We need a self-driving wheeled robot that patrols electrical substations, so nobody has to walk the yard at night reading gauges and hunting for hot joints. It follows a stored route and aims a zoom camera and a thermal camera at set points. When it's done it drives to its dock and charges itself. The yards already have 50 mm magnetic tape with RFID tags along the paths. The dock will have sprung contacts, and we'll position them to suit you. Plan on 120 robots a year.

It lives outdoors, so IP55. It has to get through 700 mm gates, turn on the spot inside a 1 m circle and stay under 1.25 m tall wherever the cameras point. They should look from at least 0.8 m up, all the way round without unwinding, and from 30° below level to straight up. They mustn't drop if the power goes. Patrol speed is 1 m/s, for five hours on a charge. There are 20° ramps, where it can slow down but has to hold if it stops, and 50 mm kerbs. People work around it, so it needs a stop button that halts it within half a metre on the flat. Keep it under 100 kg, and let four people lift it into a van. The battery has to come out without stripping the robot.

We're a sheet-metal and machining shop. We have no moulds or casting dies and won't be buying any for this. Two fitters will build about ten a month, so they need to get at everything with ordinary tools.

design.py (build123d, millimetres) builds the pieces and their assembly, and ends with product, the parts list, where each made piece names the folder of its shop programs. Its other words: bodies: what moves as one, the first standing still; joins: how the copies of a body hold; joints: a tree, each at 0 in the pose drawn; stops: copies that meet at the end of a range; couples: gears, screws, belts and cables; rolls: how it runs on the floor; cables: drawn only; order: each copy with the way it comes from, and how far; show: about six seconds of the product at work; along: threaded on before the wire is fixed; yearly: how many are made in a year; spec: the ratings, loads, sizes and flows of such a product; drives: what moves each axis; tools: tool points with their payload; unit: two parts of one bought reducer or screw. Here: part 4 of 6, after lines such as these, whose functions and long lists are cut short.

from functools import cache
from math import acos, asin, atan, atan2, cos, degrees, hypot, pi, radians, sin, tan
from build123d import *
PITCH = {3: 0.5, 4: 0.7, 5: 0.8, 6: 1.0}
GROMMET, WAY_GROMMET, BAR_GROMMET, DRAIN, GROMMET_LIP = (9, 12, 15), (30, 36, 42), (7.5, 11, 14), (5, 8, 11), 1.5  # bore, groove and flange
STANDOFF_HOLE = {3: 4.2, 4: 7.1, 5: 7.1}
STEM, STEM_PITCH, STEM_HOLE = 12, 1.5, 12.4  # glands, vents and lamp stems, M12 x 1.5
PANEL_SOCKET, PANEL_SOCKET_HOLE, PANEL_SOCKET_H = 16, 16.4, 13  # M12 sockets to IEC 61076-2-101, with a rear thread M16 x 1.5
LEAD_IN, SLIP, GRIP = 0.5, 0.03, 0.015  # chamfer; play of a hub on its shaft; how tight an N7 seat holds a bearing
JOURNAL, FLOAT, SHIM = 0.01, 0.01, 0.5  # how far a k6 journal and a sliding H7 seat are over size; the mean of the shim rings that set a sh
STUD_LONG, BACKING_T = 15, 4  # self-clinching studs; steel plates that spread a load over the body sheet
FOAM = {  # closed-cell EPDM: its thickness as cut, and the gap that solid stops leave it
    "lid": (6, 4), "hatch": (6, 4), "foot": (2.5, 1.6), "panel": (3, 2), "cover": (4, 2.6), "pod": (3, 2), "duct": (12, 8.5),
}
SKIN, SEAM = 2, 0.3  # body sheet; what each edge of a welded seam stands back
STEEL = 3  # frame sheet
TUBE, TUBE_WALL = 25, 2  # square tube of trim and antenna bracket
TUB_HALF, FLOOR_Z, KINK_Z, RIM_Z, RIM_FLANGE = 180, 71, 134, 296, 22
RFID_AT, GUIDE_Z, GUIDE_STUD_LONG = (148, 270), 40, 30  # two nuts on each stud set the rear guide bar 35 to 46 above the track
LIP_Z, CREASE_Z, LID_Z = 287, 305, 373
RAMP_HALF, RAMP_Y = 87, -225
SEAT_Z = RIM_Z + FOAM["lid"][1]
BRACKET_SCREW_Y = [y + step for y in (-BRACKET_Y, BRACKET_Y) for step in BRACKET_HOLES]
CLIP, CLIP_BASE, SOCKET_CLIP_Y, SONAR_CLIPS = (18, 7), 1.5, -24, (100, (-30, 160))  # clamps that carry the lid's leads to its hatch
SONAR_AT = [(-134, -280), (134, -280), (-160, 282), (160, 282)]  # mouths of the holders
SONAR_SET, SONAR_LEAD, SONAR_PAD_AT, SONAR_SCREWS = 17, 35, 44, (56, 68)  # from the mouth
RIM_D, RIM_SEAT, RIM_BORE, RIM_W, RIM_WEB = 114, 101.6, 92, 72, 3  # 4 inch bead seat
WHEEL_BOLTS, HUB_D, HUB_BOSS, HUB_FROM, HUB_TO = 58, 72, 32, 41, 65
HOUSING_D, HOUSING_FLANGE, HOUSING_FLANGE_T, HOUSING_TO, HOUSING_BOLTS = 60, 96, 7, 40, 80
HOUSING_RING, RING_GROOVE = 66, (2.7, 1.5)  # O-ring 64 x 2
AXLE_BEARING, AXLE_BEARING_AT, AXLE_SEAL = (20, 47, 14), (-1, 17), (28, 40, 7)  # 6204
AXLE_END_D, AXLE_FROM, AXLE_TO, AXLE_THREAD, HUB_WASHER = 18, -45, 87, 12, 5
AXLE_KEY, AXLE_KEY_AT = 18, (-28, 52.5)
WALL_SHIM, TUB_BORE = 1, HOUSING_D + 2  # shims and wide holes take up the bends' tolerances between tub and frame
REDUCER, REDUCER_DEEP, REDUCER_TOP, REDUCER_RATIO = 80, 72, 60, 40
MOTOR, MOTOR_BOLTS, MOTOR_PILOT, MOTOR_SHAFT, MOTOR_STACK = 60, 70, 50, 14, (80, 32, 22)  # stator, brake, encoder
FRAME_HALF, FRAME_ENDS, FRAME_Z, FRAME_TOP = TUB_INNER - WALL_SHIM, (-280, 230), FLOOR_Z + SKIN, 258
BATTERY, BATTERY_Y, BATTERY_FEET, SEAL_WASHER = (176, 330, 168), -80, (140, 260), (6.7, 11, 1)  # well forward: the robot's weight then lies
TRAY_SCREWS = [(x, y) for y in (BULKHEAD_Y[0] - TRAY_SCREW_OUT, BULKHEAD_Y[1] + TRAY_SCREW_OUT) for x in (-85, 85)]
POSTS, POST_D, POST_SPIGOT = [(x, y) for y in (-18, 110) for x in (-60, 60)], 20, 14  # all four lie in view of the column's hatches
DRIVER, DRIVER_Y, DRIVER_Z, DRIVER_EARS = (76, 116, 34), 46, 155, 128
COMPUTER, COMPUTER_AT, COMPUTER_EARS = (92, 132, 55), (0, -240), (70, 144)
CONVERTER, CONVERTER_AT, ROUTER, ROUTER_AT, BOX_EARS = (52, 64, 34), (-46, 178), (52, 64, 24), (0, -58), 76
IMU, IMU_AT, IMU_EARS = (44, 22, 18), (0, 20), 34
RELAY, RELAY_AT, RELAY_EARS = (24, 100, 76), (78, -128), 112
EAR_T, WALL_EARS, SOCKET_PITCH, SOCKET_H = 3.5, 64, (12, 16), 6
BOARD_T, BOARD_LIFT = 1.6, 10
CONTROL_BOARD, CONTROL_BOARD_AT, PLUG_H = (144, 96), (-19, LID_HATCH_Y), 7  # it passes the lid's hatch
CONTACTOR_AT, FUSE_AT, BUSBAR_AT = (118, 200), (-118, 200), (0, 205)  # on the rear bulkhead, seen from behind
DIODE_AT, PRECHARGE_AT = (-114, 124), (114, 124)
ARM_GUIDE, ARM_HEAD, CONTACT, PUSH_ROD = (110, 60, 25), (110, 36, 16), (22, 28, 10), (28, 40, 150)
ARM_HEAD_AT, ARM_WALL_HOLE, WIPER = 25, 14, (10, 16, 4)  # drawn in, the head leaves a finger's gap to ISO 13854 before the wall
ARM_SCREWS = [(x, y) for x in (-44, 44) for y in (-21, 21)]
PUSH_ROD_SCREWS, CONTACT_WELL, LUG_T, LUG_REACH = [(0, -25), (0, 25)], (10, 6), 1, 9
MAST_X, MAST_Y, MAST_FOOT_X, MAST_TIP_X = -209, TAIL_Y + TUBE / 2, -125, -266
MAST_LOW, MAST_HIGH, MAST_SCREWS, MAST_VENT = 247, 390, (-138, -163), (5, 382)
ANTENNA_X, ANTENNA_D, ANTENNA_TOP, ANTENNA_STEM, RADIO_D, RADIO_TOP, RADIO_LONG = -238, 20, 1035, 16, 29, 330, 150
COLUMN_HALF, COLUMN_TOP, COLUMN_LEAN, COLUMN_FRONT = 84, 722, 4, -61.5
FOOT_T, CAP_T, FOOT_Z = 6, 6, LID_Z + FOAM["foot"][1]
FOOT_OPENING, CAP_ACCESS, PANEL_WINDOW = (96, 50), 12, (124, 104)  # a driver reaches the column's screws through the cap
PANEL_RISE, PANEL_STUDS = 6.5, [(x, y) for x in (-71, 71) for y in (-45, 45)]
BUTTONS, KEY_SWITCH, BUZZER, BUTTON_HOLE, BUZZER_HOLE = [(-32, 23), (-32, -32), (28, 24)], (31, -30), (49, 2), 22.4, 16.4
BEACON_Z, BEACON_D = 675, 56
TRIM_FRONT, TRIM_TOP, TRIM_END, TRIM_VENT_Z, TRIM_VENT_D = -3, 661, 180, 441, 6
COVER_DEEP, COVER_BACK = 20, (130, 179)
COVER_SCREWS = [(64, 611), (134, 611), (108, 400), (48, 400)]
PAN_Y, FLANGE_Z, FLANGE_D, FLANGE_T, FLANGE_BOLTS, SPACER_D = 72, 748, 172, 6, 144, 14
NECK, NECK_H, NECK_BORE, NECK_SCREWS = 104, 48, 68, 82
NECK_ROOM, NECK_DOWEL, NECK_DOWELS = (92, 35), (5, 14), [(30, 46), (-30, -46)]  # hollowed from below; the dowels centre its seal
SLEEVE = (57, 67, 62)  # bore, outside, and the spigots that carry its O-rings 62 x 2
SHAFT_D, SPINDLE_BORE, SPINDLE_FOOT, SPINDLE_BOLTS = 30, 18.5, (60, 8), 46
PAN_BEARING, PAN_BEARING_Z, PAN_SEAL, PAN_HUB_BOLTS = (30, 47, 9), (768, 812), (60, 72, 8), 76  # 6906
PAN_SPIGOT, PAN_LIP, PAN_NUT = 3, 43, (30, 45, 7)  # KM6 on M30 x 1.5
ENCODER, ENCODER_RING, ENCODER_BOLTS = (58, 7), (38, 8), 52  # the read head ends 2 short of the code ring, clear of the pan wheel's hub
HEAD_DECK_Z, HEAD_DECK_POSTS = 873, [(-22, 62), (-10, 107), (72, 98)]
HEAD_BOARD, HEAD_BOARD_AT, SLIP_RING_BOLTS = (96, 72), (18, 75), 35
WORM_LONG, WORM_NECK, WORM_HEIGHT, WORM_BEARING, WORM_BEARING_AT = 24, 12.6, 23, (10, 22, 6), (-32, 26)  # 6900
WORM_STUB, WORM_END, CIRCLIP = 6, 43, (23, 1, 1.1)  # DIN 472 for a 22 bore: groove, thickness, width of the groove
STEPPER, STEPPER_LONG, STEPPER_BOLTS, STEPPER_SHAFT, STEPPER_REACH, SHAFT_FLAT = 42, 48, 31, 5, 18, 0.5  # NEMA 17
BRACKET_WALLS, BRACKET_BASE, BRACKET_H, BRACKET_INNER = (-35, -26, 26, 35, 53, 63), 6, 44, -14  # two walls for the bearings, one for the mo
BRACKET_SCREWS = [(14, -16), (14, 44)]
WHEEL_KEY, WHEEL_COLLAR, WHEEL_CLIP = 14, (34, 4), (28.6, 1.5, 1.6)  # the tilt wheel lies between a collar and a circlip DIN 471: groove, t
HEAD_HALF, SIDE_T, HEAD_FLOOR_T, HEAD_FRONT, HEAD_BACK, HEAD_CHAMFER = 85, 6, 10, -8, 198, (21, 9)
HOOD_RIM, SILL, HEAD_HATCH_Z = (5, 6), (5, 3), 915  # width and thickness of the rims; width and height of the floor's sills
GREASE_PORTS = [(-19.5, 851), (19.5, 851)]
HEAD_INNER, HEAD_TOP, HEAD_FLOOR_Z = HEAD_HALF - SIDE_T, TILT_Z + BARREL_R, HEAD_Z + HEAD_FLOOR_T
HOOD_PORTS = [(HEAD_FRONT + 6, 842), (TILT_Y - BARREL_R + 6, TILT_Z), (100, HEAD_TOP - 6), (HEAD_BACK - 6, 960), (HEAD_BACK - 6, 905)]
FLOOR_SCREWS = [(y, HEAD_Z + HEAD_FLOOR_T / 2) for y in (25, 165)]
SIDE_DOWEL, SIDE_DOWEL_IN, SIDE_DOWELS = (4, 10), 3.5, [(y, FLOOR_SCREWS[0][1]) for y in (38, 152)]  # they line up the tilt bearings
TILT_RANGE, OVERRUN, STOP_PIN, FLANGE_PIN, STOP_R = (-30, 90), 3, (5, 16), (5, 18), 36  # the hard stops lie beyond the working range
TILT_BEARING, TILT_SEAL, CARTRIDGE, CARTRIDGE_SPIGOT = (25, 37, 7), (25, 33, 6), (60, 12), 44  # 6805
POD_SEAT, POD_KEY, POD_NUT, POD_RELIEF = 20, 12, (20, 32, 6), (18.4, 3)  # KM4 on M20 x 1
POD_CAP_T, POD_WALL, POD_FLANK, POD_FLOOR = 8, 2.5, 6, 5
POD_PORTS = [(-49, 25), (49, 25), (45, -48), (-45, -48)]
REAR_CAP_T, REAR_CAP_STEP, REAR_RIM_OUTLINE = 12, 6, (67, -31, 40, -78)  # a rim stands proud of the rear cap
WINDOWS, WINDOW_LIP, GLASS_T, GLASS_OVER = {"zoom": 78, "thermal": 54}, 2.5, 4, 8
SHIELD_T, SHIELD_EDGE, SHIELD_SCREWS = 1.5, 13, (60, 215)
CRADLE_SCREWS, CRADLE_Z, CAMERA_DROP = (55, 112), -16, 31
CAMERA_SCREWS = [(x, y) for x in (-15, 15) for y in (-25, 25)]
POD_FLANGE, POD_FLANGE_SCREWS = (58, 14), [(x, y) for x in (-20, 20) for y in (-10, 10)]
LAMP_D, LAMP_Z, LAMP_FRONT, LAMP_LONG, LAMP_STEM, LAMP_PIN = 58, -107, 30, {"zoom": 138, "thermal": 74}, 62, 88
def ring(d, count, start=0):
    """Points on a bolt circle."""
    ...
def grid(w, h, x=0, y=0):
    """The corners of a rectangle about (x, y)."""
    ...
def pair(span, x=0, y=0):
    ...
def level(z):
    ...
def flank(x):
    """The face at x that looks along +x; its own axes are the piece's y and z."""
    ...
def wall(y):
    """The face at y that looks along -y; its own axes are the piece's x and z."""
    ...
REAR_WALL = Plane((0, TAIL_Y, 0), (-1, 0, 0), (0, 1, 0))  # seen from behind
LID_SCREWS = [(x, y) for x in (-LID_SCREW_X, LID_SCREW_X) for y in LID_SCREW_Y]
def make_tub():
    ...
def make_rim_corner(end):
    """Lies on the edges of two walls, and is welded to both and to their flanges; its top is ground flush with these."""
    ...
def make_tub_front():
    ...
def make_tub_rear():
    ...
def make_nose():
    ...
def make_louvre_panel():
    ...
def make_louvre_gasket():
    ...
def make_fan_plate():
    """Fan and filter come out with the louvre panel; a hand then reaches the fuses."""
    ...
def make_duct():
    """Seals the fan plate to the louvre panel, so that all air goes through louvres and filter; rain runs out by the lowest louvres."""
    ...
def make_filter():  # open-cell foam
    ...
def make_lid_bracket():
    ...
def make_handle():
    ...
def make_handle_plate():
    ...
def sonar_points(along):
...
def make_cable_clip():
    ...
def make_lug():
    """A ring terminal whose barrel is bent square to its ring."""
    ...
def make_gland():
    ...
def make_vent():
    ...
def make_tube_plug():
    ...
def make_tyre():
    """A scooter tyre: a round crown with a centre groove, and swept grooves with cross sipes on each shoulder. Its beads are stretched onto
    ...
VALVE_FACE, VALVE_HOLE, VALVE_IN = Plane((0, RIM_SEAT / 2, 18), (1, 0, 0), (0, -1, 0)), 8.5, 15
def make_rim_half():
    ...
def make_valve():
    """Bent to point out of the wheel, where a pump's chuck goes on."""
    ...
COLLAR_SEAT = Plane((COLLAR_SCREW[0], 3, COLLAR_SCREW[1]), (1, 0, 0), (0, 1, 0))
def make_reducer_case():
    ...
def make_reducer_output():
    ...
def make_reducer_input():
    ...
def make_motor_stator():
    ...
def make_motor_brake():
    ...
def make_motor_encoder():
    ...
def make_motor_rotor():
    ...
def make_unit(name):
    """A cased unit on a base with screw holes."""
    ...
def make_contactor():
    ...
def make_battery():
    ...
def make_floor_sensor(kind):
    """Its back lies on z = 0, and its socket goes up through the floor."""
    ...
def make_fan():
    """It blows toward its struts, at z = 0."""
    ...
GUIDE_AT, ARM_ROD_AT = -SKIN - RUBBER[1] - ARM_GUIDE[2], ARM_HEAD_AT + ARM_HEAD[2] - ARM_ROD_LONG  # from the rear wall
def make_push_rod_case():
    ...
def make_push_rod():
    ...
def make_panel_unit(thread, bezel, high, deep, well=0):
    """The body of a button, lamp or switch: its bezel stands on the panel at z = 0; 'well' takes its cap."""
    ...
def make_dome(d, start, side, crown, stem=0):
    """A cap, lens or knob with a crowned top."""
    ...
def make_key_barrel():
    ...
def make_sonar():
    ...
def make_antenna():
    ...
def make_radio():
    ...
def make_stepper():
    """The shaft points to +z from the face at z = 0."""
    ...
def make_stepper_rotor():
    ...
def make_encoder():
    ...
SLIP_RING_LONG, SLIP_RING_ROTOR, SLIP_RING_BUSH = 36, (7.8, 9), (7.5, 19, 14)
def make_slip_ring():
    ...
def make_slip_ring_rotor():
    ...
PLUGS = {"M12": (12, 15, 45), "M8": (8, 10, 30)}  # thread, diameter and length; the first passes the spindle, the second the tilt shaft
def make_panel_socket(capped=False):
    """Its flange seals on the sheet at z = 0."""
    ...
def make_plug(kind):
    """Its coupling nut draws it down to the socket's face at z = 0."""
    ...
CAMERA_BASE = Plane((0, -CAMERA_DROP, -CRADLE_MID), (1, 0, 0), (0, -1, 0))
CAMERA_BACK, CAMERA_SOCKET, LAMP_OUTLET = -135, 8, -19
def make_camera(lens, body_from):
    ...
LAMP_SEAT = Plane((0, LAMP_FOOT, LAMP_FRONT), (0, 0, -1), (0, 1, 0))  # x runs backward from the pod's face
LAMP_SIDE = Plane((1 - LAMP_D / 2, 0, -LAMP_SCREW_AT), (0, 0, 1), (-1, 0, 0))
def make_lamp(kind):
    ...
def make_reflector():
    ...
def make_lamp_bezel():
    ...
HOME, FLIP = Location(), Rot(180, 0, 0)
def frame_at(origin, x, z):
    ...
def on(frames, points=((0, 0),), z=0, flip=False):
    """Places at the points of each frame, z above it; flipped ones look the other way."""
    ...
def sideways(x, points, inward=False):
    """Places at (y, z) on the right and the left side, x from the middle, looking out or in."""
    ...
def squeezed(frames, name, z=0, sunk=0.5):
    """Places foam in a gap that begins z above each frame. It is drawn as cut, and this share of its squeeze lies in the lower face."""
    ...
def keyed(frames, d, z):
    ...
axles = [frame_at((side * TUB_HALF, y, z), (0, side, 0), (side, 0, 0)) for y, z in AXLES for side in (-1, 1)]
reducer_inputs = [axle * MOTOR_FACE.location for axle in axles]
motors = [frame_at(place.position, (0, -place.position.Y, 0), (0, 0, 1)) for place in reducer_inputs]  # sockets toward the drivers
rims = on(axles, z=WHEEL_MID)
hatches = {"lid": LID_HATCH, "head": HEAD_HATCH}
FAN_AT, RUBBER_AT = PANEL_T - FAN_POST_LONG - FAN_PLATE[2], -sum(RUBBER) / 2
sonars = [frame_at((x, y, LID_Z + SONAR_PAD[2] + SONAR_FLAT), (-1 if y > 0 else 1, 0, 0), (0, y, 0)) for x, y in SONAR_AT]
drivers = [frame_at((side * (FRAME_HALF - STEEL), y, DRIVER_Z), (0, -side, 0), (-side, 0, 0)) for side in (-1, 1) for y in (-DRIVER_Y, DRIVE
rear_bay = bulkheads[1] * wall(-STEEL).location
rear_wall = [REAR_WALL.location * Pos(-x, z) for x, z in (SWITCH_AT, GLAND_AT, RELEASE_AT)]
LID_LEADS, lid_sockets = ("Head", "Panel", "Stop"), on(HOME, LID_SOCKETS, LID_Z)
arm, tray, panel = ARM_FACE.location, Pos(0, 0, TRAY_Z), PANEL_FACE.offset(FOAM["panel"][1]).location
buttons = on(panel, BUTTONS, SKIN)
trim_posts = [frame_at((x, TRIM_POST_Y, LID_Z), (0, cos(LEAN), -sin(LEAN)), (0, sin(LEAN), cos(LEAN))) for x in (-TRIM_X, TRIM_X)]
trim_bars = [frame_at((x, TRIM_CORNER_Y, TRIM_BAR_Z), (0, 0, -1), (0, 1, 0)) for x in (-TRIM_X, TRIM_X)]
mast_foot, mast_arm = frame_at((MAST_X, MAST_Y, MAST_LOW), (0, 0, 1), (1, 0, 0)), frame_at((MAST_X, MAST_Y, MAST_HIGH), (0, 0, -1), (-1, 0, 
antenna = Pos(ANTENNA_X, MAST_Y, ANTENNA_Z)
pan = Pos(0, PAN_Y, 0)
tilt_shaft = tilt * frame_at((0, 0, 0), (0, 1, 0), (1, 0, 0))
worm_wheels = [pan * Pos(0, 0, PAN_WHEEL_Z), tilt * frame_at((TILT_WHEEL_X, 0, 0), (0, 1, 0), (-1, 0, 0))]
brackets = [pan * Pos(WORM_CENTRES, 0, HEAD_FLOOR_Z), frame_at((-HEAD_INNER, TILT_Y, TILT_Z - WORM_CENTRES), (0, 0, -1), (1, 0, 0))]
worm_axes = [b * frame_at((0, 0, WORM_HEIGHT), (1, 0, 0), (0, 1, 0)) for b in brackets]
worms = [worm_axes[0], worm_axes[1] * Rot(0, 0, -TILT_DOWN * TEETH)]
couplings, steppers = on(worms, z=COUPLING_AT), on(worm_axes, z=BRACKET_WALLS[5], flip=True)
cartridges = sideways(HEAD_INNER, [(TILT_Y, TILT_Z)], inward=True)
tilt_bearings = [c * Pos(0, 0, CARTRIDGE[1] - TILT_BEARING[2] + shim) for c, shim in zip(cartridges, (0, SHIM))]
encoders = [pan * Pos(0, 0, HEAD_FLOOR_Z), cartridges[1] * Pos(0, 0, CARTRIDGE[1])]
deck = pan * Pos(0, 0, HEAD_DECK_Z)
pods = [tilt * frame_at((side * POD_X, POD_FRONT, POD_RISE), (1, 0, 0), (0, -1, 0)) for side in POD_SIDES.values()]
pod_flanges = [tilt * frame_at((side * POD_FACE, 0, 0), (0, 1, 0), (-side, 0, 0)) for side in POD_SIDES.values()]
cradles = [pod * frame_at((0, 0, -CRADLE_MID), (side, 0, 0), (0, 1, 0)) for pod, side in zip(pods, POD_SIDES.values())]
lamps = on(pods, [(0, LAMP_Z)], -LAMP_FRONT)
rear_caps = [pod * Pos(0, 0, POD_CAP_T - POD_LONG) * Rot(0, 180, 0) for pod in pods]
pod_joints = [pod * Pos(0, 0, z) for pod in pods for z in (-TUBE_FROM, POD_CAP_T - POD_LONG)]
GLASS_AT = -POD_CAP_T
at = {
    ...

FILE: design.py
    "Servo driver": drivers, "Driver stud": on(drivers, pair(DRIVER_EARS), -STEEL), "Driver nut": on(drivers, pair(DRIVER_EARS), EAR_T),
    "Contactor": on(rear_bay, [CONTACTOR_AT]), "Fuse box": on(rear_bay, [FUSE_AT]), "Distribution block": on(rear_bay, [BUSBAR_AT]),
    "Charging diode": [rear_bay * Pos(*DIODE_AT) * Rot(0, 0, 90)], "Precharge unit": [rear_bay * Pos(*PRECHARGE_AT) * Rot(0, 0, 90)],
    "Switchgear stud": on(rear_bay, BULKHEAD_STUDS, -STEEL), "Switchgear nut": on(rear_bay, BULKHEAD_STUDS, EAR_T), "Way grommet": on(rear_bay, CABLE_WAYS),
    "Tray": [HOME], "Tray screw": on(tray, TRAY_SCREWS), "Tray nut": on(HOME, TRAY_SCREWS, FRAME_TOP - STEEL, flip=True),
    "Post": on(tray, POSTS), "Post screw": on(tray, POSTS, -STEEL, flip=True),
    "Computer": [tray * Pos(*COMPUTER_AT) * Rot(0, 0, 90)], "Inertial unit": on(tray, [IMU_AT]), "Safety relay": on(tray, [RELAY_AT]),
    "Converter": [tray * Pos(*CONVERTER_AT) * Rot(0, 0, 90)], "Ethernet switch": [tray * Pos(*ROUTER_AT) * Rot(0, 0, 90)],
    "Unit stud": on(tray, TRAY_STUDS, -STEEL), "Unit nut": on(tray, TRAY_STUDS, EAR_T),
    "Control board": on(tray, [CONTROL_BOARD_AT], BOARD_LIFT - STEEL), "Head board": on(deck, [HEAD_BOARD_AT], BOARD_LIFT),
    "Board standoff": on(tray, board_holes(CONTROL_BOARD, CONTROL_BOARD_AT), -STEEL) + on(deck, board_holes(HEAD_BOARD, HEAD_BOARD_AT)),
    "Board screw": on(tray, board_holes(CONTROL_BOARD, CONTROL_BOARD_AT), BOARD_LIFT - STEEL + BOARD_T) + on(deck, board_holes(HEAD_BOARD, HEAD_BOARD_AT), BOARD_LIFT + BOARD_T),
    # wheel drives
    "Axle housing": axles, "Axle": axles, "Axle screw": on(axles, ring(HOUSING_BOLTS, 4, 45), HOUSING_FLANGE_T),
    "Axle bearing inner ring": [a * Pos(0, 0, z) for a in axles for z in AXLE_BEARING_AT],
    "Axle bearing outer ring": [a * Pos(0, 0, z) for a in axles for z in AXLE_BEARING_AT],
    "Wall shim": on(axles, z=-SKIN - WALL_SHIM), "Axle shim": on(axles, z=AXLE_BEARING_AT[0] - SHIM), "Seal sleeve": on(axles, z=AXLE_BEARING_AT[1] + AXLE_BEARING[2]),
    "Axle seal": on(axles, z=HOUSING_TO - AXLE_SEAL[2]), "Housing O-ring": on(axles, z=RING_GROOVE[1] / 2),
    "Axle key": [key for a in axles for z in AXLE_KEY_AT for key in keyed([a], AXLE_END_D, z)],
    "Reducer case": axles, "Reducer output": axles, "Reducer input": reducer_inputs, "Collar screw": [place * COLLAR_SEAT.location for place in reducer_inputs],
    "Motor stator": motors, "Motor brake": motors, "Motor encoder": motors, "Motor rotor": motors, "Motor screw": on(motors, ring(MOTOR_BOLTS, 4, 45), 8),
    "Wheel hub": axles, "Hub washer": on(axles, z=HUB_TO), "Hub nut": on(axles, z=HUB_TO + HUB_WASHER),
    "Rim half": [half for rim in rims for half in (rim * Rot(0, 180, 0), rim)], "Tyre": rims, "Valve": [rim * VALVE_FACE.location for rim in rims],
    "Wheel bolt": on(rims, ring(WHEEL_BOLTS, 6), RIM_WEB),
    # charging arm
    "Arm guide": on(arm, z=GUIDE_AT), "Arm gasket": on(arm, z=RUBBER_AT - SKIN), "Arm guide screw": on(arm, ARM_SCREWS),
    "Wiper": on(arm, ARM_WAYS, GUIDE_AT + ARM_GUIDE[2] - WIPER[2]),
    "Push rod case": on(arm, z=GUIDE_AT), "Push rod": on(arm, z=GUIDE_AT), "Push rod screw": on(arm, PUSH_ROD_SCREWS, GUIDE_AT - 4, flip=True),
    "Arm rod": on(arm, ARM_RODS, ARM_ROD_AT), "Arm head": on(arm, z=ARM_HEAD_AT), "Arm head screw": on(arm, z=ARM_HEAD_AT + ARM_HEAD[2]),
    "Contact": on(arm, ARM_RODS, ARM_HEAD_AT + ARM_HEAD[2]), "Contact screw": on(arm, ARM_RODS, ARM_HEAD_AT + ARM_HEAD[2] + CONTACT[2] - CONTACT_WELL[1]),
    "Lug": on(arm, ARM_RODS, ARM_ROD_AT, flip=True), "Lug screw": on(arm, ARM_RODS, ARM_ROD_AT - LUG_T, flip=True),
    # lid
    "Lid": [HOME], "Right shoulder": [HOME], "Left shoulder": [HOME], "Lid tail": [HOME],
    "Lid ramp": [HOME], "Lid cheek": [Pos(x, 0, 0) for x in (-RAMP_HALF - SKIN, RAMP_HALF)],
    "Lid seat": [Pos(0, 0, SEAT_Z)], "Lid gasket": squeezed(HOME, "lid", RIM_Z),
    "Lid standoff": on(HOME, LID_SCREWS, SEAT_Z + SKIN, flip=True),
    "Lid screw": [Pos(x, y, RIM_Z - SKIN - SKIN * (y in BRACKET_SCREW_Y)) * FLIP for x, y in LID_SCREWS],
    "Lid hatch": on(LID_HATCH, z=FOAM["hatch"][1]), "Lid hatch gasket": squeezed(LID_HATCH, "hatch"),
    "Hatch standoff": [place for kind, face in hatches.items() for place in on(face, hatch_screws(kind), -SKIN)],
    "Hatch screw": [place for kind, face in hatches.items() for place in on(face, hatch_screws(kind), FOAM["hatch"][1] + SKIN)],
    **{f"{name} socket": [place] for name, place in zip(LID_LEADS, lid_sockets)}, "Socket nut": on([*lid_sockets, rear_wall[2]], z=-SKIN, flip=True),
    **{f"{name} plug": on(place, z=PANEL_SOCKET_H) for name, place in zip(LID_LEADS, lid_sockets)},
    "Cable clip": on(HOME, [*[(x, SOCKET_CLIP_Y) for x, _ in LID_SOCKETS], *[(side * SONAR_CLIPS[0], y) for side in (-1, 1) for y in SONAR_CLIPS[1]]], LID_Z - SKIN, flip=True),
    "Sonar": sonars, "Sonar holder": sonars, "Sonar pad": [Pos(x, y, LID_Z) * Rot(0, 0, 0 if y > 0 else 180) for x, y in SONAR_AT],
    "Sonar screw": on(HOME, sonar_points(SONAR_SCREWS), LID_Z - SKIN, flip=True), "Grommet": on(HOME, sonar_points([SONAR_LEAD]), LID_Z),
    "Sonar set screw": on([sonar * SONAR_UNDER.location for sonar in sonars], [(0, -SONAR_SET)], -0.05),
    # antenna
    "Mast foot": [mast_foot], "Mast post": [Pos(MAST_X, MAST_Y, MAST_LOW)], "Mast arm": [mast_arm],
    "Mast plate": on(REAR_WALL, [(-sum(MAST_SCREWS) / 2, MAST_LOW)], -SKIN, flip=True),
    "Mast bolt": on(REAR_WALL, [(-x, MAST_LOW) for x in MAST_SCREWS], TUBE), "Mast nut": on(REAR_WALL, [(-x, MAST_LOW) for x in MAST_SCREWS], -SKIN - BACKING_T, flip=True),
    "Antenna": [antenna], "Radio": [Pos(ANTENNA_X, MAST_Y, RADIO_TOP)],
    "Nut M16": on(antenna, z=-TUBE, flip=True) + on(panel, [BUZZER], flip=True),
    # column
    "Column": [HOME], "Column side": [HOME], "Column back": [HOME], "Column foot": [Pos(0, 0, FOOT_Z)], "Column screw": on(HOME, POSTS, FOOT_Z + FOOT_T),
    "Foot gasket": squeezed(HOME, "foot", LID_Z), "Column cap": [Pos(0, 0, COLUMN_TOP - CAP_T)],
    "Cap nut": on(HOME, HEAD_BOLTS, COLUMN_TOP - CAP_T, flip=True), "Cap plug": on(HOME, POSTS, COLUMN_TOP),
    "Trim post": trim_posts, "Trim bar": trim_bars, "Trim plug": [post * TRIM_VENT.location for post in trim_posts],
    "Tube plug": on(trim_bars, z=TUBES["trim bar"][0]),
    "Right cover": [HOME], "Left cover": [HOME], "Cover gasket": on([flank(-COLUMN_HALF - FOAM["cover"][0]), flank(COLUMN_HALF)]),
    "Cover top": [Pos(0, 0, cover_outline()[2][1]) * Rot(0, 180, 0), Pos(0, 0, cover_outline(SKIN)[2][1])],
    "Cover standoff": sideways(COLUMN_INNER, COVER_SCREWS), "Cover screw": sideways(COLUMN_HALF + COVER_DEEP, COVER_SCREWS),
    "Button panel": [panel], "Panel frame": on(panel, z=SKIN),
    "Panel stud": on(panel, PANEL_STUDS, SKIN, flip=True), "Panel nut": on(PANEL_FACE, PANEL_STUDS, -SKIN, flip=True),
    "Panel gasket": squeezed(PANEL_FACE, "panel"), "Panel spacer": on(PANEL_FACE, PANEL_STUDS),
    "Red button": buttons[:2], "Red button cap": buttons[:2], "Green button": buttons[2:], "Green button cap": buttons[2:],
    "Key switch": on(panel, [KEY_SWITCH], SKIN), "Key barrel": on(panel, [KEY_SWITCH], SKIN), "Buzzer": on(panel, [BUZZER], SKIN),
    "Beacon": on(BEACON_FACE), "Beacon lens": on(BEACON_FACE), "Stop button": on(STOP_FACE), "Stop knob": on(STOP_FACE),
    "Nut M22": on(panel, [*BUTTONS, KEY_SWITCH], flip=True) + on([BEACON_FACE, STOP_FACE, rear_wall[0]], z=-SKIN, flip=True),
    # pan axis
    "Head spacer": on(HOME, HEAD_BOLTS, COLUMN_TOP), "Cable sleeve": on(pan, z=COLUMN_TOP),
    "Sleeve O-ring": [pan * Pos(0, 0, z) for z in (COLUMN_TOP + RING_GROOVE[1] / 2, FLANGE_Z - RING_GROOVE[1] / 2)],
    "Head flange": on(pan, z=FLANGE_Z), "Head bolt": on(HOME, HEAD_BOLTS, NECK_Z), "Neck dowel": on(pan, NECK_DOWELS, FLANGE_Z), "Neck plug": on(pan * Pos(0, 0, NECK_Z) * NECK_PORT.location),
    "Neck": on(pan, z=NECK_Z), "Spindle": [pan], "Neck screw": on(pan, [*ring(SPINDLE_BOLTS, 4), *grid(NECK_SCREWS, NECK_SCREWS)], FLANGE_Z, flip=True),
    "Pan seal": on(pan, z=NECK_Z + NECK_H - PAN_SEAL[2]), "Pan hub": [pan], "Pan hub screw": on(pan, PAN_HUB_SCREWS, HEAD_FLOOR_Z),
    "Pan bearing inner ring": [pan * Pos(0, 0, z) for z in PAN_BEARING_Z], "Pan bearing outer ring": [pan * Pos(0, 0, z) for z in PAN_BEARING_Z],
    "Inner spacer": on(pan, z=PAN_BEARING_Z[0] + PAN_BEARING[2]), "Outer spacer": on(pan, z=PAN_BEARING_Z[0] + PAN_BEARING[2]),
    "Pan collar": on(pan, z=PAN_TOP), "Lock nut": on(pan, z=PAN_NUT_Z),
    "Deck post": on(pan, HEAD_DECK_POSTS, HEAD_FLOOR_Z), "Head deck": [deck], "Deck screw": on(deck, HEAD_DECK_POSTS, SKIN),
    "Slip ring": on(deck, z=SKIN), "Slip ring rotor": on(deck, z=SKIN), "Slip ring bush": on(deck, z=-1 - SLIP_RING_BUSH[2]),
    "Slip ring nut": on(deck, ring(SLIP_RING_BOLTS, 3, 90), flip=True), "Slip ring screw": on(deck, ring(SLIP_RING_BOLTS, 3, 90), SKIN + 2.5),
    # the two worm drives: pan, then tilt
    "Worm wheel": worm_wheels, "Wheel set screw": [w * frame_at((0, -SHAFT_D / 2 - 6, WHEEL_SET_Z), (1, 0, 0), (0, -1, 0)) for w in worm_wheels],
    "Wheel key": keyed([pan], SHAFT_D, PAN_KEY_Z) + keyed([tilt_shaft], *TILT_KEYS[0][:2]), "Wheel circlip": on(tilt_shaft, z=TILT_CLIP_X - WHEEL_CLIP[1]),
    "Worm bracket": brackets, "Bracket screw": on(brackets, BRACKET_SCREWS, BRACKET_BASE), "Worm": worms,
    "Worm bearing inner ring": [w * Pos(0, 0, z) for w in worm_axes for z in WORM_BEARING_AT],
    "Worm bearing outer ring": [w * Pos(0, 0, z) for w in worm_axes for z in WORM_BEARING_AT],
    "Coupling": couplings, "Coupling screw": [c * frame_at((0, SHAFT_FLAT - d / 2 - 4, z), (1, 0, 0), (0, -1, 0)) for c in couplings for z, d in COUPLING_SHAFTS],
    "Worm shim": on(worm_axes, z=WORM_SHIM_AT), "Circlip": on(worm_axes, z=CIRCLIP_AT), "Stepper": steppers, "Stepper rotor": on(worms, z=BRACKET_WALLS[5], flip=True),
    "Stepper screw": on(steppers, grid(STEPPER_BOLTS, STEPPER_BOLTS), 4 - STEPPER_LONG, flip=True),
    "Encoder": encoders, "Encoder ring": on(pan, z=PAN_ENCODER_Z) + on(tilt_shaft, z=TILT_SHOULDER - ENCODER_LIFT - ENCODER_RING[1]),
    "Pan encoder screw": on(encoders[0], ENCODER_SCREWS, ENCODER[1]), "Tilt encoder screw": on(encoders[1], ENCODER_SCREWS, ENCODER[1]),
    # head housing and tilt axis
    "Head floor": [HOME], "Hood": [HOME], "Right head side": on(flank(-HEAD_HALF)), "Left head side": on(flank(HEAD_INNER)),
    "Head floor screw": sideways(HEAD_HALF, FLOOR_SCREWS), "Hood screw": sideways(HEAD_HALF, HOOD_PORTS),
    "Hood rim": on([flank(-HEAD_INNER), flank(HEAD_INNER - HOOD_RIM[1])]), "Head hatch": on(HEAD_HATCH, z=FOAM["hatch"][1]), "Head hatch gasket": squeezed(HEAD_HATCH, "hatch"),
    "Grease screw": on(wall(HEAD_FRONT), GREASE_PORTS), "Grease nut": on(wall(HEAD_FRONT), GREASE_PORTS, -SKIN, flip=True),
    "Side dowel": sideways(HEAD_INNER + SIDE_DOWEL_IN - SIDE_DOWEL[1], SIDE_DOWELS), "Tilt stop": sideways(HEAD_INNER, TILT_STOPS),
    "Flange pin": on([flange * FLANGE_PIN_FACE.location for flange in pod_flanges], z=-FLANGE_PIN_IN),
    "Cartridge": cartridges, "Cartridge screw": on(cartridges[0], ENCODER_SCREWS, CARTRIDGE[1]),
    "Tilt bearing inner ring": tilt_bearings, "Tilt bearing outer ring": tilt_bearings, "Tilt shim": on(tilt_bearings[1], z=-SHIM),
    "Tilt seal": on(cartridges, z=TILT_SEAL[2] - SIDE_T, flip=True), "Tilt shaft": [tilt_shaft],
    "Pod flange": pod_flanges, "Pod flange screw": on(pod_flanges, POD_FLANGE_SCREWS, POD_FLANGE[1] - 4.5),
    "Pod key": [key for d, z, _ in TILT_KEYS[1:] for key in keyed([tilt_shaft], d, z)], "Pod nut": on(pod_flanges, z=-POD_FLANK, flip=True),
    # pods: zoom camera, then thermal imager
    "Zoom tube": pods[:1], "Thermal tube": pods[1:], "Zoom cap": pods[:1], "Thermal cap": pods[1:], "Rear cap": rear_caps,
    "Pod gasket": squeezed(pod_joints, "pod"), "Pod spacer": on(pod_joints, POD_PORTS),
    "Pod cap screw": on(pods, POD_PORTS), "Rear cap screw": on(rear_caps, POD_PORTS, REAR_CAP_T),
    "Vent": on(rear_caps, [VENT_AT], REAR_CAP_T),
    "Zoom window": on(pods[0], z=GLASS_AT), "Thermal window": on(pods[1], z=GLASS_AT),
    "Zoom O-ring": on(pods[0], z=(GLASS_AT + GLASS_T - WINDOW_LIP) / 2), "Thermal O-ring": on(pods[1], z=(GLASS_AT + GLASS_T - WINDOW_LIP) / 2),
    "Zoom window ring": on(pods[0], z=GLASS_AT - SKIN), "Thermal window ring": on(pods[1], z=GLASS_AT - SKIN),
    "Window screw": [place for pod, kind in zip(pods, POD_SIDES) for place in on(pod, window_screws(kind), GLASS_AT - SKIN, flip=True)],
    "Sun shield": pods, "Shield screw": on([pod * tube_faces("zoom")[2].location for pod in pods], [(s, 0) for s in SHIELD_SCREWS], SHIELD_T),
    "Pod plug": on(pods, z=CAMERA_BACK - CAMERA_SOCKET, flip=True),
    "Cradle": cradles, "Zoom camera": pods[:1], "Thermal camera": pods[1:], "Camera screw": on(cradles, CAMERA_SCREWS, -CAMERA_DROP - SKIN, flip=True),
    "Cradle nut": on([pod * tube_faces(kind)[1].location for pod, kind in zip(pods, POD_SIDES)], [(s, 0) for s in CRADLE_SCREWS], -POD_FLANK - SKIN, flip=True),
    "Cradle screw": on([pod * tube_faces(kind)[1].location for pod, kind in zip(pods, POD_SIDES)], [(s, 0) for s in CRADLE_SCREWS]),
    "White lamp": lamps[:1], "Infrared lamp": lamps[1:], "White lamp bezel": lamps[:1], "Infrared lamp bezel": lamps[1:],
    "White lamp lens": lamps[:1], "Infrared lamp lens": lamps[1:], "Lamp screw": [lamps[1] * LAMP_SIDE.location],
    "Nut M12": on([lamp * LAMP_SEAT.location for lamp in lamps], [(LAMP_STEM, 0)], POD_FLOOR) + on(rear_wall[1], z=-SKIN, flip=True),
}
SCREWS = {
    "Handle screw": "ISO7380 M5x12", "Louvre screw": "ISO7380 M5x8", "Fan screw": "ISO7380 M4x35", "Fan plate screw": "ISO7380 M4x10",
    "Tray screw": "ISO4762 M6x12", "Post screw": "ISO4762 M6x16", "Hatch screw": "ISO7380 M4x8", "Belly screw": "ISO7380 M5x12", "Battery screw": "ISO7380 M6x16",
    "Board screw": "ISO4762 M3x8", "Axle screw": "ISO7380 M6x25", "Motor screw": "ISO4762 M5x16", "Collar screw": "ISO4762 M4x12", "Wheel bolt": "ISO7380 M6x12",
    "Arm guide screw": "ISO7380 M5x16", "Push rod screw": "ISO4762 M4x16", "Arm head screw": "ISO4762 M5x20", "Contact screw": "ISO4762 M5x12", "Lug screw": "ISO4762 M5x12",
    "Lid screw": "ISO4762 M5x10", "Sonar screw": "ISO4762 M4x20", "Sonar set screw": "ISO4026 M4x4", "Mast bolt": "ISO7380 M6x40", "Column screw": "ISO4762 M6x20",
    "Cover screw": "ISO7380 M4x10", "Head bolt": "ISO7380 M6x45", "Neck screw": "ISO4762 M5x14", "Neck plug": "ISO7380 M4x6", "Pan hub screw": "ISO4762 M6x20", "Deck screw": "ISO4762 M4x8",
    "Slip ring screw": "ISO4762 M3x8", "Wheel set screw": "ISO4026 M4x6", "Bracket screw": "ISO4762 M5x12", "Coupling screw": "ISO4026 M3x4", "Stepper screw": "ISO4762 M3x50",
    "Pan encoder screw": "ISO4762 M3x12", "Tilt encoder screw": "ISO4762 M3x25", "Head floor screw": "ISO7380 M4x16", "Hood screw": "ISO7380 M4x12", "Grease screw": "ISO7380 M4x6",
    "Cartridge screw": "ISO4762 M3x16", "Pod flange screw": "ISO4762 M4x16", "Pod cap screw": "ISO7380 M3x16", "Rear cap screw": "ISO7380 M3x20", "Window screw": "ISO4762 M3x6",
    "Shield screw": "ISO7380 M4x6", "Lamp screw": "ISO7380 M3x6", "Camera screw": "ISO4762 M3x6", "Cradle screw": "ISO7380 M4x12",
}
DOWELS = {"Neck dowel": NECK_DOWEL, "Side dowel": SIDE_DOWEL, "Tilt stop": STOP_PIN, "Flange pin": FLANGE_PIN}


def placed(name, piece=None):
    piece = piece or make_screw(SCREWS[name])
    return [place * piece for place in at[name]]


if __name__ == "__main__":
    assembly = Compound(children=[
        *placed("Tub", make_tub()),  # Tub
        *placed("Tub front", make_tub_front()),  # Tub front
        *placed("Tub rear", make_tub_rear()),  # Tub rear
        *placed("Front corner", make_rim_corner("front")),  # Front corner
        *placed("Rear corner", make_rim_corner("rear")),  # Rear corner
        *placed("Nose", make_nose()),  # Nose
        *placed("Lid bracket", make_lid_bracket()),  # Lid bracket
        *placed("Handle", make_handle()),  # Handle
        *placed("Handle plate", make_handle_plate()),  # Handle plate
        *placed("Handle screw"),  # Handle screw
        *placed("Louvre panel", make_louvre_panel()),  # Louvre panel
        *placed("Louvre gasket", make_louvre_gasket()),  # Louvre gasket
        *placed("Louvre screw"),  # Louvre screw
        *placed("Louvre nut", make_clinch_nut(5)),  # Louvre nut
        *placed("Duct", make_duct()),  # Duct
        *placed("Filter", make_filter()),  # Filter
        *placed("Fan plate", make_fan_plate()),  # Fan plate
        *placed("Fan standoff", make_blind_standoff()),  # Fan standoff
        *placed("Fan plate screw"),  # Fan plate screw
        *placed("Fan", make_fan()),  # Fan
        *placed("Fan screw"),  # Fan screw
        *placed("Fan nut", make_nut(*NUTS["ISO10511 M4"])),  # Fan nut
        *placed("Drain", make_drain()),  # Drain
        *placed("RFID reader", make_floor_sensor("RFID")),  # RFID reader
        *placed("Sensor stud", make_disc(4, STUD_LONG)),  # Sensor stud
        *placed("Sensor nut", make_nut(*NUTS["ISO10511 M4"])),  # Sensor nut
        *placed("Main switch", make_panel_unit(22, 44, 5, 42)),  # Main switch
        *placed("Main switch knob", make_dome(30, 5, 10, 3)),  # Main switch knob
        *placed("Gland", make_gland()),  # Gland
        *placed("Release socket", make_panel_socket(capped=True)),  # Release socket

        *placed("Frame", make_frame()),  # Frame
        *placed("Bulkhead", make_bulkhead()),  # Bulkhead
        *placed("Way grommet", make_grommet(WAY_GROMMET, STEEL)),  # Way grommet
        *placed("Belly nut", make_clinch_nut(5)),  # Belly nut
        *placed("Belly plate", make_belly_plate()),  # Belly plate
        *placed("Belly gasket", make_belly_gasket()),  # Belly gasket
        *placed("Belly screw"),  # Belly screw
        *placed("Battery", make_battery()),  # Battery
        *placed("Battery washer", make_annulus(*SEAL_WASHER)),  # Battery washer
        *placed("Battery screw"),  # Battery screw
        *placed("Guide sensor", make_floor_sensor("guide")),  # Guide sensor
        *placed("Guide stud", make_disc(4, GUIDE_STUD_LONG)),  # Guide stud
        *placed("Guide nut", make_nut(*NUTS["ISO10511 M4"])),  # Guide nut
        *placed("Guide grommet", make_grommet(BAR_GROMMET, BACKING_T)),  # Guide grommet
        *placed("Servo driver", make_unit("Servo driver")),  # Servo driver
        *placed("Driver stud", make_disc(4, STUD_LONG)),  # Driver stud
        *placed("Driver nut", make_nut(*NUTS["ISO10511 M4"])),  # Driver nut
        *placed("Contactor", make_contactor()),  # Contactor
        *placed("Fuse box", make_unit("Fuse box")),  # Fuse box
        *placed("Distribution block", make_unit("Distribution block")),  # Distribution block
        *placed("Charging diode", make_unit("Charging diode")),  # Charging diode
        *placed("Precharge unit", make_unit("Precharge unit")),  # Precharge unit
        *placed("Switchgear stud", make_disc(4, STUD_LONG)),  # Switchgear stud
        *placed("Switchgear nut", make_nut(*NUTS["ISO10511 M4"])),  # Switchgear nut
        *placed("Tray", make_tray()),  # Tray
        *placed("Tray screw"),  # Tray screw
        *placed("Tray nut", make_clinch_nut(6)),  # Tray nut
        *placed("Post", make_post()),  # Post
        *placed("Post screw"),  # Post screw
        *placed("Computer", make_unit("Computer")),  # Computer
        *placed("Inertial unit", make_unit("Inertial unit")),  # Inertial unit
        *placed("Safety relay", make_unit("Safety relay")),  # Safety relay
        *placed("Converter", make_unit("Converter")),  # Converter
        *placed("Ethernet switch", make_unit("Ethernet switch")),  # Ethernet switch
        *placed("Unit stud", make_disc(4, STUD_LONG)),  # Unit stud
        *placed("Unit nut", make_nut(*NUTS["ISO10511 M4"])),  # Unit nut
        *placed("Control board", make_board(CONTROL_BOARD)),  # Control board
        *placed("Head board", make_board(HEAD_BOARD)),  # Head board
        *placed("Board standoff", make_annulus(3, STANDOFF_HOLE[3], BOARD_LIFT)),  # Board standoff
        *placed("Board screw"),  # Board screw
        *placed("Axle housing", make_axle_housing()),  # Axle housing
        *placed("Axle", make_axle()),  # Axle
        *placed("Axle screw"),  # Axle screw
        *placed("Axle bearing inner ring", make_bearing_ring(AXLE_BEARING, False, balls=False)),  # Axle bearing inner ring
        *placed("Axle bearing outer ring", make_bearing_ring(AXLE_BEARING, True, balls=False)),  # Axle bearing outer ring
        *placed("Wall shim", make_wall_shim()),  # Wall shim
        *placed("Axle shim", make_annulus(37, AXLE_BEARING[1] - 0.2, SHIM)),  # Axle shim
        *placed("Seal sleeve", make_ring("seal sleeve")),  # Seal sleeve
        *placed("Axle seal", make_lip_seal(*AXLE_SEAL)),  # Axle seal
        *placed("Housing O-ring", make_o_ring(HOUSING_RING - 2, 2)),  # Housing O-ring
        *placed("Axle key", make_key(AXLE_END_D, AXLE_KEY)),  # Axle key
        *placed("Reducer case", make_reducer_case()),  # Reducer case
        *placed("Reducer output", make_reducer_output()),  # Reducer output
        *placed("Reducer input", make_reducer_input()),  # Reducer input
        *placed("Collar screw"),  # Collar screw
        *placed("Motor stator", make_motor_stator()),  # Motor stator
        *placed("Motor brake", make_motor_brake()),  # Motor brake
        *placed("Motor encoder", make_motor_encoder()),  # Motor encoder
        *placed("Motor rotor", make_motor_rotor()),  # Motor rotor
        *placed("Motor screw"),  # Motor screw
        *placed("Wheel hub", make_wheel_hub()),  # Wheel hub
        *placed("Hub washer", make_ring("hub washer")),  # Hub washer
        *placed("Hub nut", make_nut(*NUTS["ISO7040 M12"])),  # Hub nut
        *placed("Rim half", make_rim_half()),  # Rim half
        *placed("Tyre", make_tyre()),  # Tyre
        *placed("Valve", make_valve()),  # Valve
        *placed("Wheel bolt"),  # Wheel bolt
        *placed("Arm guide", make_arm_guide()),  # Arm guide
        *placed("Arm gasket", make_arm_gasket()),  # Arm gasket
        *placed("Wiper", make_lip_seal(*WIPER)),  # Wiper
        *placed("Arm guide screw"),  # Arm guide screw
        *placed("Push rod case", make_push_rod_case()),  # Push rod case
        *placed("Push rod", make_push_rod()),  # Push rod
        *placed("Push rod screw"),  # Push rod screw
        *placed("Arm rod", make_arm_rod()),  # Arm rod
        *placed("Arm head", make_arm_head()),  # Arm head
        *placed("Arm head screw"),  # Arm head screw
        *placed("Contact", make_contact()),  # Contact
        *placed("Contact screw"),  # Contact screw
        *placed("Lug", make_lug()),  # Lug
        *placed("Lug screw"),  # Lug screw
        *placed("Lid", make_lid()),  # Lid
        *placed("Right shoulder", make_lid_shoulder(-1)),  # Right shoulder
        *placed("Left shoulder", make_lid_shoulder(1)),  # Left shoulder
        *placed("Lid tail", make_lid_tail()),  # Lid tail
        *placed("Lid ramp", make_lid_ramp()),  # Lid ramp
        *placed("Lid cheek", make_lid_cheek()),  # Lid cheek
        *placed("Lid seat", make_lid_seat()),  # Lid seat
        *placed("Lid gasket", make_lid_gasket()),  # Lid gasket
        *placed("Lid standoff", make_annulus(5, STANDOFF_HOLE[5], SKIN + FOAM["lid"][1])),  # Lid standoff
        *placed("Lid screw"),  # Lid screw
        *placed("Lid hatch", make_hatch_cover("lid")),  # Lid hatch
        *placed("Lid hatch gasket", make_hatch_gasket("lid")),  # Lid hatch gasket
        *placed("Hatch standoff", make_annulus(4, STANDOFF_HOLE[4], SKIN + FOAM["hatch"][1])),  # Hatch standoff
        *placed("Hatch screw"),  # Hatch screw
        *placed("Head socket", make_panel_socket()),  # Head socket
        *placed("Panel socket", make_panel_socket()),  # Panel socket
        *placed("Stop socket", make_panel_socket()),  # Stop socket
        *placed("Socket nut", make_nut(*NUTS["ISO4035 M16x1.5"])),  # Socket nut
        *placed("Head plug", make_plug("M12")),  # Head plug
        *placed("Panel plug", make_plug("M12")),  # Panel plug
        *placed("Stop plug", make_plug("M12")),  # Stop plug
        *placed("Cable clip", make_cable_clip()),  # Cable clip
        *placed("Sonar", make_sonar()),  # Sonar
        *placed("Sonar holder", make_sonar_holder()),  # Sonar holder
        *placed("Sonar pad", make_sonar_pad()),  # Sonar pad
        *placed("Sonar screw"),  # Sonar screw
        *placed("Sonar set screw"),  # Sonar set screw
        *placed("Grommet", make_grommet(GROMMET)),  # Grommet
        *placed("Mast foot", make_mast_foot()),  # Mast foot
        *placed("Mast post", make_mast_post()),  # Mast post
        *placed("Mast arm", make_mast_arm()),  # Mast arm
        *placed("Mast plate", make_mast_plate()),  # Mast plate
        *placed("Mast bolt"),  # Mast bolt
        *placed("Mast nut", make_nut(*NUTS["ISO7040 M6"])),  # Mast nut
        *placed("Antenna", make_antenna()),  # Antenna
        *placed("Radio", make_radio()),  # Radio
        *placed("Nut M16", make_nut(16, 19, 4)),  # Nut M16
        *placed("Column", make_column()),  # Column
        *placed("Column side", make_column_side()),  # Column side
        *placed("Column back", make_column_back()),  # Column back
        *placed("Column foot", make_column_foot()),  # Column foot
        *placed("Column screw"),  # Column screw
        *placed("Foot gasket", make_foot_gasket()),  # Foot gasket
        *placed("Column cap", make_column_cap()),  # Column cap
        *placed("Cap nut", make_clinch_nut(6)),  # Cap nut
        *placed("Cap plug", make_blanking_plug(CAP_ACCESS, CAP_T)),  # Cap plug
        *placed("Trim post", make_trim_post()),  # Trim post
        *placed("Trim bar", make_trim_bar()),  # Trim bar
        *placed("Tube plug", make_tube_plug()),  # Tube plug
        *placed("Trim plug", make_blanking_plug(TRIM_VENT_D, 5)),  # Trim plug
        *placed("Right cover", make_side_cover(-1)),  # Right cover
        *placed("Left cover", make_side_cover(1)),  # Left cover
        *placed("Cover top", make_cover_top()),  # Cover top
        *placed("Cover gasket", make_cover_gasket()),  # Cover gasket
        *placed("Cover standoff", make_annulus(4, STANDOFF_HOLE[4], COVER_DEEP)),  # Cover standoff
        *placed("Cover screw"),  # Cover screw
        *placed("Button panel", make_button_panel()),  # Button panel
        *placed("Panel frame", make_panel_frame()),  # Panel frame
        *placed("Panel stud", make_disc(4, STUD_LONG)),  # Panel stud
        *placed("Panel nut", make_nut(*NUTS["ISO10511 M4"])),  # Panel nut
        *placed("Panel gasket", make_panel_gasket()),  # Panel gasket
        *placed("Panel spacer", make_annulus(4.3, 8, FOAM["panel"][1])),  # Panel spacer
        *placed("Red button", make_panel_unit(22, 27, 4, 34, 19)),  # Red button
        *placed("Red button cap", make_dome(18.8, 2, 3, 1.5)),  # Red button cap
        *placed("Green button", make_panel_unit(22, 27, 4, 34, 19)),  # Green button
        *placed("Green button cap", make_dome(18.8, 2, 3, 1.5)),  # Green button cap
        *placed("Key switch", make_panel_unit(22, 27, 4, 34, 14.2)),  # Key switch
        *placed("Key barrel", make_key_barrel()),  # Key barrel
        *placed("Buzzer", make_panel_unit(16, 19, 3, 22, 13)),  # Buzzer
        *placed("Beacon", make_panel_unit(22, BEACON_D, 13, 24)),  # Beacon
        *placed("Beacon lens", make_dome(BEACON_D - 3, 13, 1, 6)),  # Beacon lens
        *placed("Stop button", make_panel_unit(22, 30, 12, 44)),  # Stop button
        *placed("Stop knob", make_dome(40, 16, 7, 5, 4)),  # Stop knob
        *placed("Nut M22", make_nut(22, 25, 4)),  # Nut M22
        *placed("Head spacer", make_ring("head spacer")),  # Head spacer
        *placed("Cable sleeve", make_cable_sleeve()),  # Cable sleeve
        *placed("Sleeve O-ring", make_o_ring(SLEEVE[2], 2)),  # Sleeve O-ring
        *placed("Head flange", make_head_flange()),  # Head flange
        *placed("Head bolt"),  # Head bolt
        *placed("Neck", make_neck()),  # Neck
        *placed("Spindle", make_spindle()),  # Spindle
        *placed("Neck screw"),  # Neck screw
        *placed("Neck dowel", make_dowel(*NECK_DOWEL)),  # Neck dowel
        *placed("Neck plug"),  # Neck plug
        *placed("Pan seal", make_lip_seal(*PAN_SEAL)),  # Pan seal
        *placed("Pan hub", make_pan_hub()),  # Pan hub
        *placed("Pan hub screw"),  # Pan hub screw
        *placed("Pan bearing inner ring", make_bearing_ring(PAN_BEARING, False)),  # Pan bearing inner ring
        *placed("Pan bearing outer ring", make_bearing_ring(PAN_BEARING, True)),  # Pan bearing outer ring
        *placed("Inner spacer", make_ring("inner spacer")),  # Inner spacer
        *placed("Outer spacer", make_ring("outer spacer")),  # Outer spacer
        *placed("Pan collar", make_ring("pan collar")),  # Pan collar
        *placed("Lock nut", make_lock_nut(*PAN_NUT)),  # Lock nut
        *placed("Deck post", make_deck_post()),  # Deck post
        *placed("Head deck", make_head_deck()),  # Head deck
        *placed("Deck screw"),  # Deck screw
        *placed("Slip ring", make_slip_ring()),  # Slip ring
        *placed("Slip ring rotor", make_slip_ring_rotor()),  # Slip ring rotor
        *placed("Slip ring bush", make_annulus(*SLIP_RING_BUSH)),  # Slip ring bush
        *placed("Slip ring nut", make_clinch_nut(3)),  # Slip ring nut
        *placed("Slip ring screw"),  # Slip ring screw
        *placed("Worm wheel", make_worm_wheel()),  # Worm wheel
        *placed("Wheel set screw"),  # Wheel set screw
        *placed("Wheel key", make_key(SHAFT_D, WHEEL_KEY)),  # Wheel key
        *placed("Wheel circlip", make_circlip(WHEEL_CLIP[0], WHEEL_CLIP[0] + 7, WHEEL_CLIP[1])),  # Wheel circlip
        *placed("Worm bracket", make_worm_bracket()),  # Worm bracket
        *placed("Bracket screw"),  # Bracket screw
        *placed("Worm", make_worm()),  # Worm
        *placed("Worm bearing inner ring", make_bearing_ring(WORM_BEARING, False)),  # Worm bearing inner ring
        *placed("Worm bearing outer ring", make_bearing_ring(WORM_BEARING, True)),  # Worm bearing outer ring
        *placed("Coupling", make_coupling()),  # Coupling
        *placed("Coupling screw"),  # Coupling screw
        *placed("Circlip", make_circlip(CIRCLIP[0] - 5, *CIRCLIP[:2])),  # Circlip
        *placed("Worm shim", make_annulus(16, WORM_BEARING[1] - 0.2, SHIM)),  # Worm shim
        *placed("Stepper", make_stepper()),  # Stepper
        *placed("Stepper rotor", make_stepper_rotor()),  # Stepper rotor
        *placed("Stepper screw"),  # Stepper screw
        *placed("Encoder", make_encoder()),  # Encoder
        *placed("Encoder ring", make_annulus(SHAFT_D + SLIP, *ENCODER_RING)),  # Encoder ring
        *placed("Pan encoder screw"),  # Pan encoder screw
        *placed("Tilt encoder screw"),  # Tilt encoder screw
        *placed("Head floor", make_head_floor()),  # Head floor
        *placed("Hood", make_hood()),  # Hood
        *placed("Hood rim", make_hood_rim()),  # Hood rim
        *placed("Grease nut", make_clinch_nut(4)),  # Grease nut
        *placed("Grease screw"),  # Grease screw
        *placed("Head hatch", make_hatch_cover("head")),  # Head hatch
        *placed("Head hatch gasket", make_hatch_gasket("head")),  # Head hatch gasket
        *placed("Right head side", make_head_side(True)),  # Right head side
        *placed("Left head side", make_head_side(False)),  # Left head side
        *placed("Side dowel", make_dowel(*SIDE_DOWEL)),  # Side dowel
        *placed("Tilt stop", make_dowel(*STOP_PIN)),  # Tilt stop
        *placed("Head floor screw"),  # Head floor screw
        *placed("Hood screw"),  # Hood screw
        *placed("Cartridge", make_cartridge()),  # Cartridge
        *placed("Cartridge screw"),  # Cartridge screw
        *placed("Tilt bearing inner ring", make_bearing_ring(TILT_BEARING, False)),  # Tilt bearing inner ring
        *placed("Tilt bearing outer ring", make_bearing_ring(TILT_BEARING, True)),  # Tilt bearing outer ring
        *placed("Tilt shim", make_annulus(TILT_SEAL[1], TILT_BEARING[1] - 0.2, SHIM)),  # Tilt shim
        *placed("Tilt seal", make_lip_seal(*TILT_SEAL)),  # Tilt seal
        *placed("Tilt shaft", make_tilt_shaft()),  # Tilt shaft
        *placed("Pod flange", make_pod_flange()),  # Pod flange
        *placed("Flange pin", make_dowel(*FLANGE_PIN)),  # Flange pin
        *placed("Pod flange screw"),  # Pod flange screw
        *placed("Pod key", make_key(POD_SEAT, POD_KEY)),  # Pod key
        *placed("Pod nut", make_lock_nut(*POD_NUT)),  # Pod nut
        *placed("Zoom tube", make_pod_tube("zoom")),  # Zoom tube
        *placed("Thermal tube", make_pod_tube("thermal")),  # Thermal tube
        *placed("Zoom cap", make_front_cap("zoom")),  # Zoom cap
        *placed("Thermal cap", make_front_cap("thermal")),  # Thermal cap
        *placed("Rear cap", make_rear_cap()),  # Rear cap
        *placed("Pod gasket", make_pod_gasket()),  # Pod gasket
        *placed("Pod spacer", make_annulus(3.2, 5, FOAM["pod"][1])),  # Pod spacer
        *placed("Pod cap screw"),  # Pod cap screw
        *placed("Rear cap screw"),  # Rear cap screw
        *placed("Vent", make_vent()),  # Vent
        *placed("Zoom window", make_disc(WINDOWS["zoom"] + GLASS_OVER, GLASS_T)),  # Zoom window
        *placed("Thermal window", make_disc(WINDOWS["thermal"] + GLASS_OVER, GLASS_T)),  # Thermal window
        *placed("Zoom O-ring", make_o_ring(WINDOWS["zoom"] + 4, 2)),  # Zoom O-ring
        *placed("Thermal O-ring", make_o_ring(WINDOWS["thermal"] + 4, 2)),  # Thermal O-ring
        *placed("Zoom window ring", make_window_ring("zoom")),  # Zoom window ring
        *placed("Thermal window ring", make_window_ring("thermal")),  # Thermal window ring
        *placed("Window screw"),  # Window screw
        *placed("Sun shield", make_sun_shield()),  # Sun shield
        *placed("Shield screw"),  # Shield screw
        *placed("Cradle", make_cradle()),  # Cradle
        *placed("Zoom camera", make_camera(56, 40)),  # Zoom camera
        *placed("Thermal camera", make_camera(46, 48)),  # Thermal camera
        *placed("Camera screw"),  # Camera screw
        *placed("Pod plug", make_plug("M8")),  # Pod plug
        *placed("Cradle nut", make_clinch_nut(4)),  # Cradle nut
        *placed("Cradle screw"),  # Cradle screw
        *placed("White lamp", make_lamp("zoom")),  # White lamp
        *placed("Infrared lamp", make_lamp("thermal")),  # Infrared lamp
        *placed("White lamp bezel", make_lamp_bezel()),  # White lamp bezel
        *placed("Infrared lamp bezel", make_lamp_bezel()),  # Infrared lamp bezel
        *placed("White lamp lens", make_reflector()),  # White lamp lens
        *placed("Infrared lamp lens", make_dome(LAMP_D - 10, -5, 2, 1.5)),  # Infrared lamp lens
        *placed("Lamp screw"),  # Lamp screw
        *placed("Nut M12", make_nut(*NUTS["ISO4035 M12x1.5"])),  # Nut M12
    ])


# ================================================================ the product
YELLOW, SLATE, WHITE = "#f3a712 paint", "#414b60 paint", "#f1f1ee paint"
SHEET, PLATE, BLACK = "aluminium 5052-H32", "aluminium 6061-T6", "black plastic"


def made(material, finish, *names):
    return {name: {"folder": name.lower().replace(" ", "_"), "material": material, "finish": finish} for name in names}


def bought(what, finish, grams, threads=(), **more):
    return {"bought": what, "finish": finish, "grams": grams, **({"threads": list(threads)} if threads else {}), **more}


def thread(plane, points, d, depth, pitch=None, male=False):
    """Threads at the points of a plane, from it inward."""
    return [{"male": male, "d": d, "pitch": pitch or PITCH[d], "from": list(plane.from_local_coords((x, y, 0))), "to": list(plane.from_local_coords((x, y, -depth)))} for x, y in points]


def stem(d, depth, pitch=1, plane=Plane.XY, x=0):
    return thread(plane, [(x, 0)], d, depth, pitch, True)


def every(*names):
    return [f"{name}-{k + 1}" for name in names for k in range(len(at[name]))]


def share(k, count, *names):
    """The copies that belong to the k-th of so many like sub-assemblies."""
    return [copy for name in names for n in [len(at[name]) // count] for copy in every(name)[k * n:(k + 1) * n]]


def place_of(copy):
    name, _, number = copy.rpartition("-")
    return at[name][int(number) - 1]


def way_of(place, local=(0, 0, 1)):
    return [round(v, 6) for v in (place * Pos(*local)).position - place.position]


def put(copies, way, travel):
    return [{"put": copies, "from": list(way), "travel": travel}]


def fit(copies, travel=40, local=(0, 0, 1)):
    """Each copy comes along its own axis; those that come the same way go in together."""
    ways = {}
    for copy in copies:
        ways.setdefault(tuple(way_of(place_of(copy), local)), []).append(copy)
    return [step for way, together in ways.items() for step in put(together, way, travel)]


def first(*copies):
    return [{"put": list(copies)}]


def group(name, steps, way=None, travel=None, path=None):
    return [{"group": name, "steps": steps}, {"put": ["@" + name], "path": path} if path else put(["@" + name], way, travel)[0]]


def join(kind, firsts, seconds):
    """Joins each of the first copies to its share of the second."""
    return [[copy, seconds[k * len(seconds) // len(firsts)], kind] for k, copy in enumerate(firsts)]


REDUCER_NAME = f"right-angle hollow-shaft hypoid gearbox {REDUCER_RATIO}:1, 80 mm, 45 N m"
MOTOR_NAME = "brushless servo motor 36 V 200 W 0.64 N m, 3000 rpm rated and 3600 at most, 60 mm, with 24 V 7 W spring brake set to 0.35 N m within a tenth, and 2500-line encoder"
STEPPER_NAME = "stepper motor NEMA 17, 48 mm, 0.5 N m 1.5 A, with tie-bolt holes"
PUSH_ROD_NAME = "linear actuator 24 V 12 W, 80 mm, 150 N, with limit switches and potentiometer"
SLIP_RING_NAME = "capsule slip ring 22 mm, 18 ways of 2 A, with 100 Mbit Ethernet, and a 600 mm rotor lead"
LAMP_THREAD = stem(STEM, 13, STEM_PITCH, LAMP_SEAT.offset(13), LAMP_STEM)
SOCKET_THREAD, PLUG_THREAD = stem(PANEL_SOCKET, 13, STEM_PITCH), stem(PLUGS["M12"][0], 9, 1, level(PANEL_SOCKET_H))
CAMERA_THREADS = thread(CAMERA_BASE, CAMERA_SCREWS, 3, 6) + stem(PLUGS["M8"][0], CAMERA_SOCKET, 1, level(CAMERA_BACK))

pieces = {
    **made(SHEET, YELLOW, "Tub", "Tub front", "Tub rear", "Front corner", "Rear corner", "Nose", "Lid bracket", "Louvre panel"),
    **made(SHEET, YELLOW, "Lid", "Right shoulder", "Left shoulder", "Lid tail", "Lid ramp", "Lid cheek", "Lid seat", "Lid hatch", "Panel frame"),
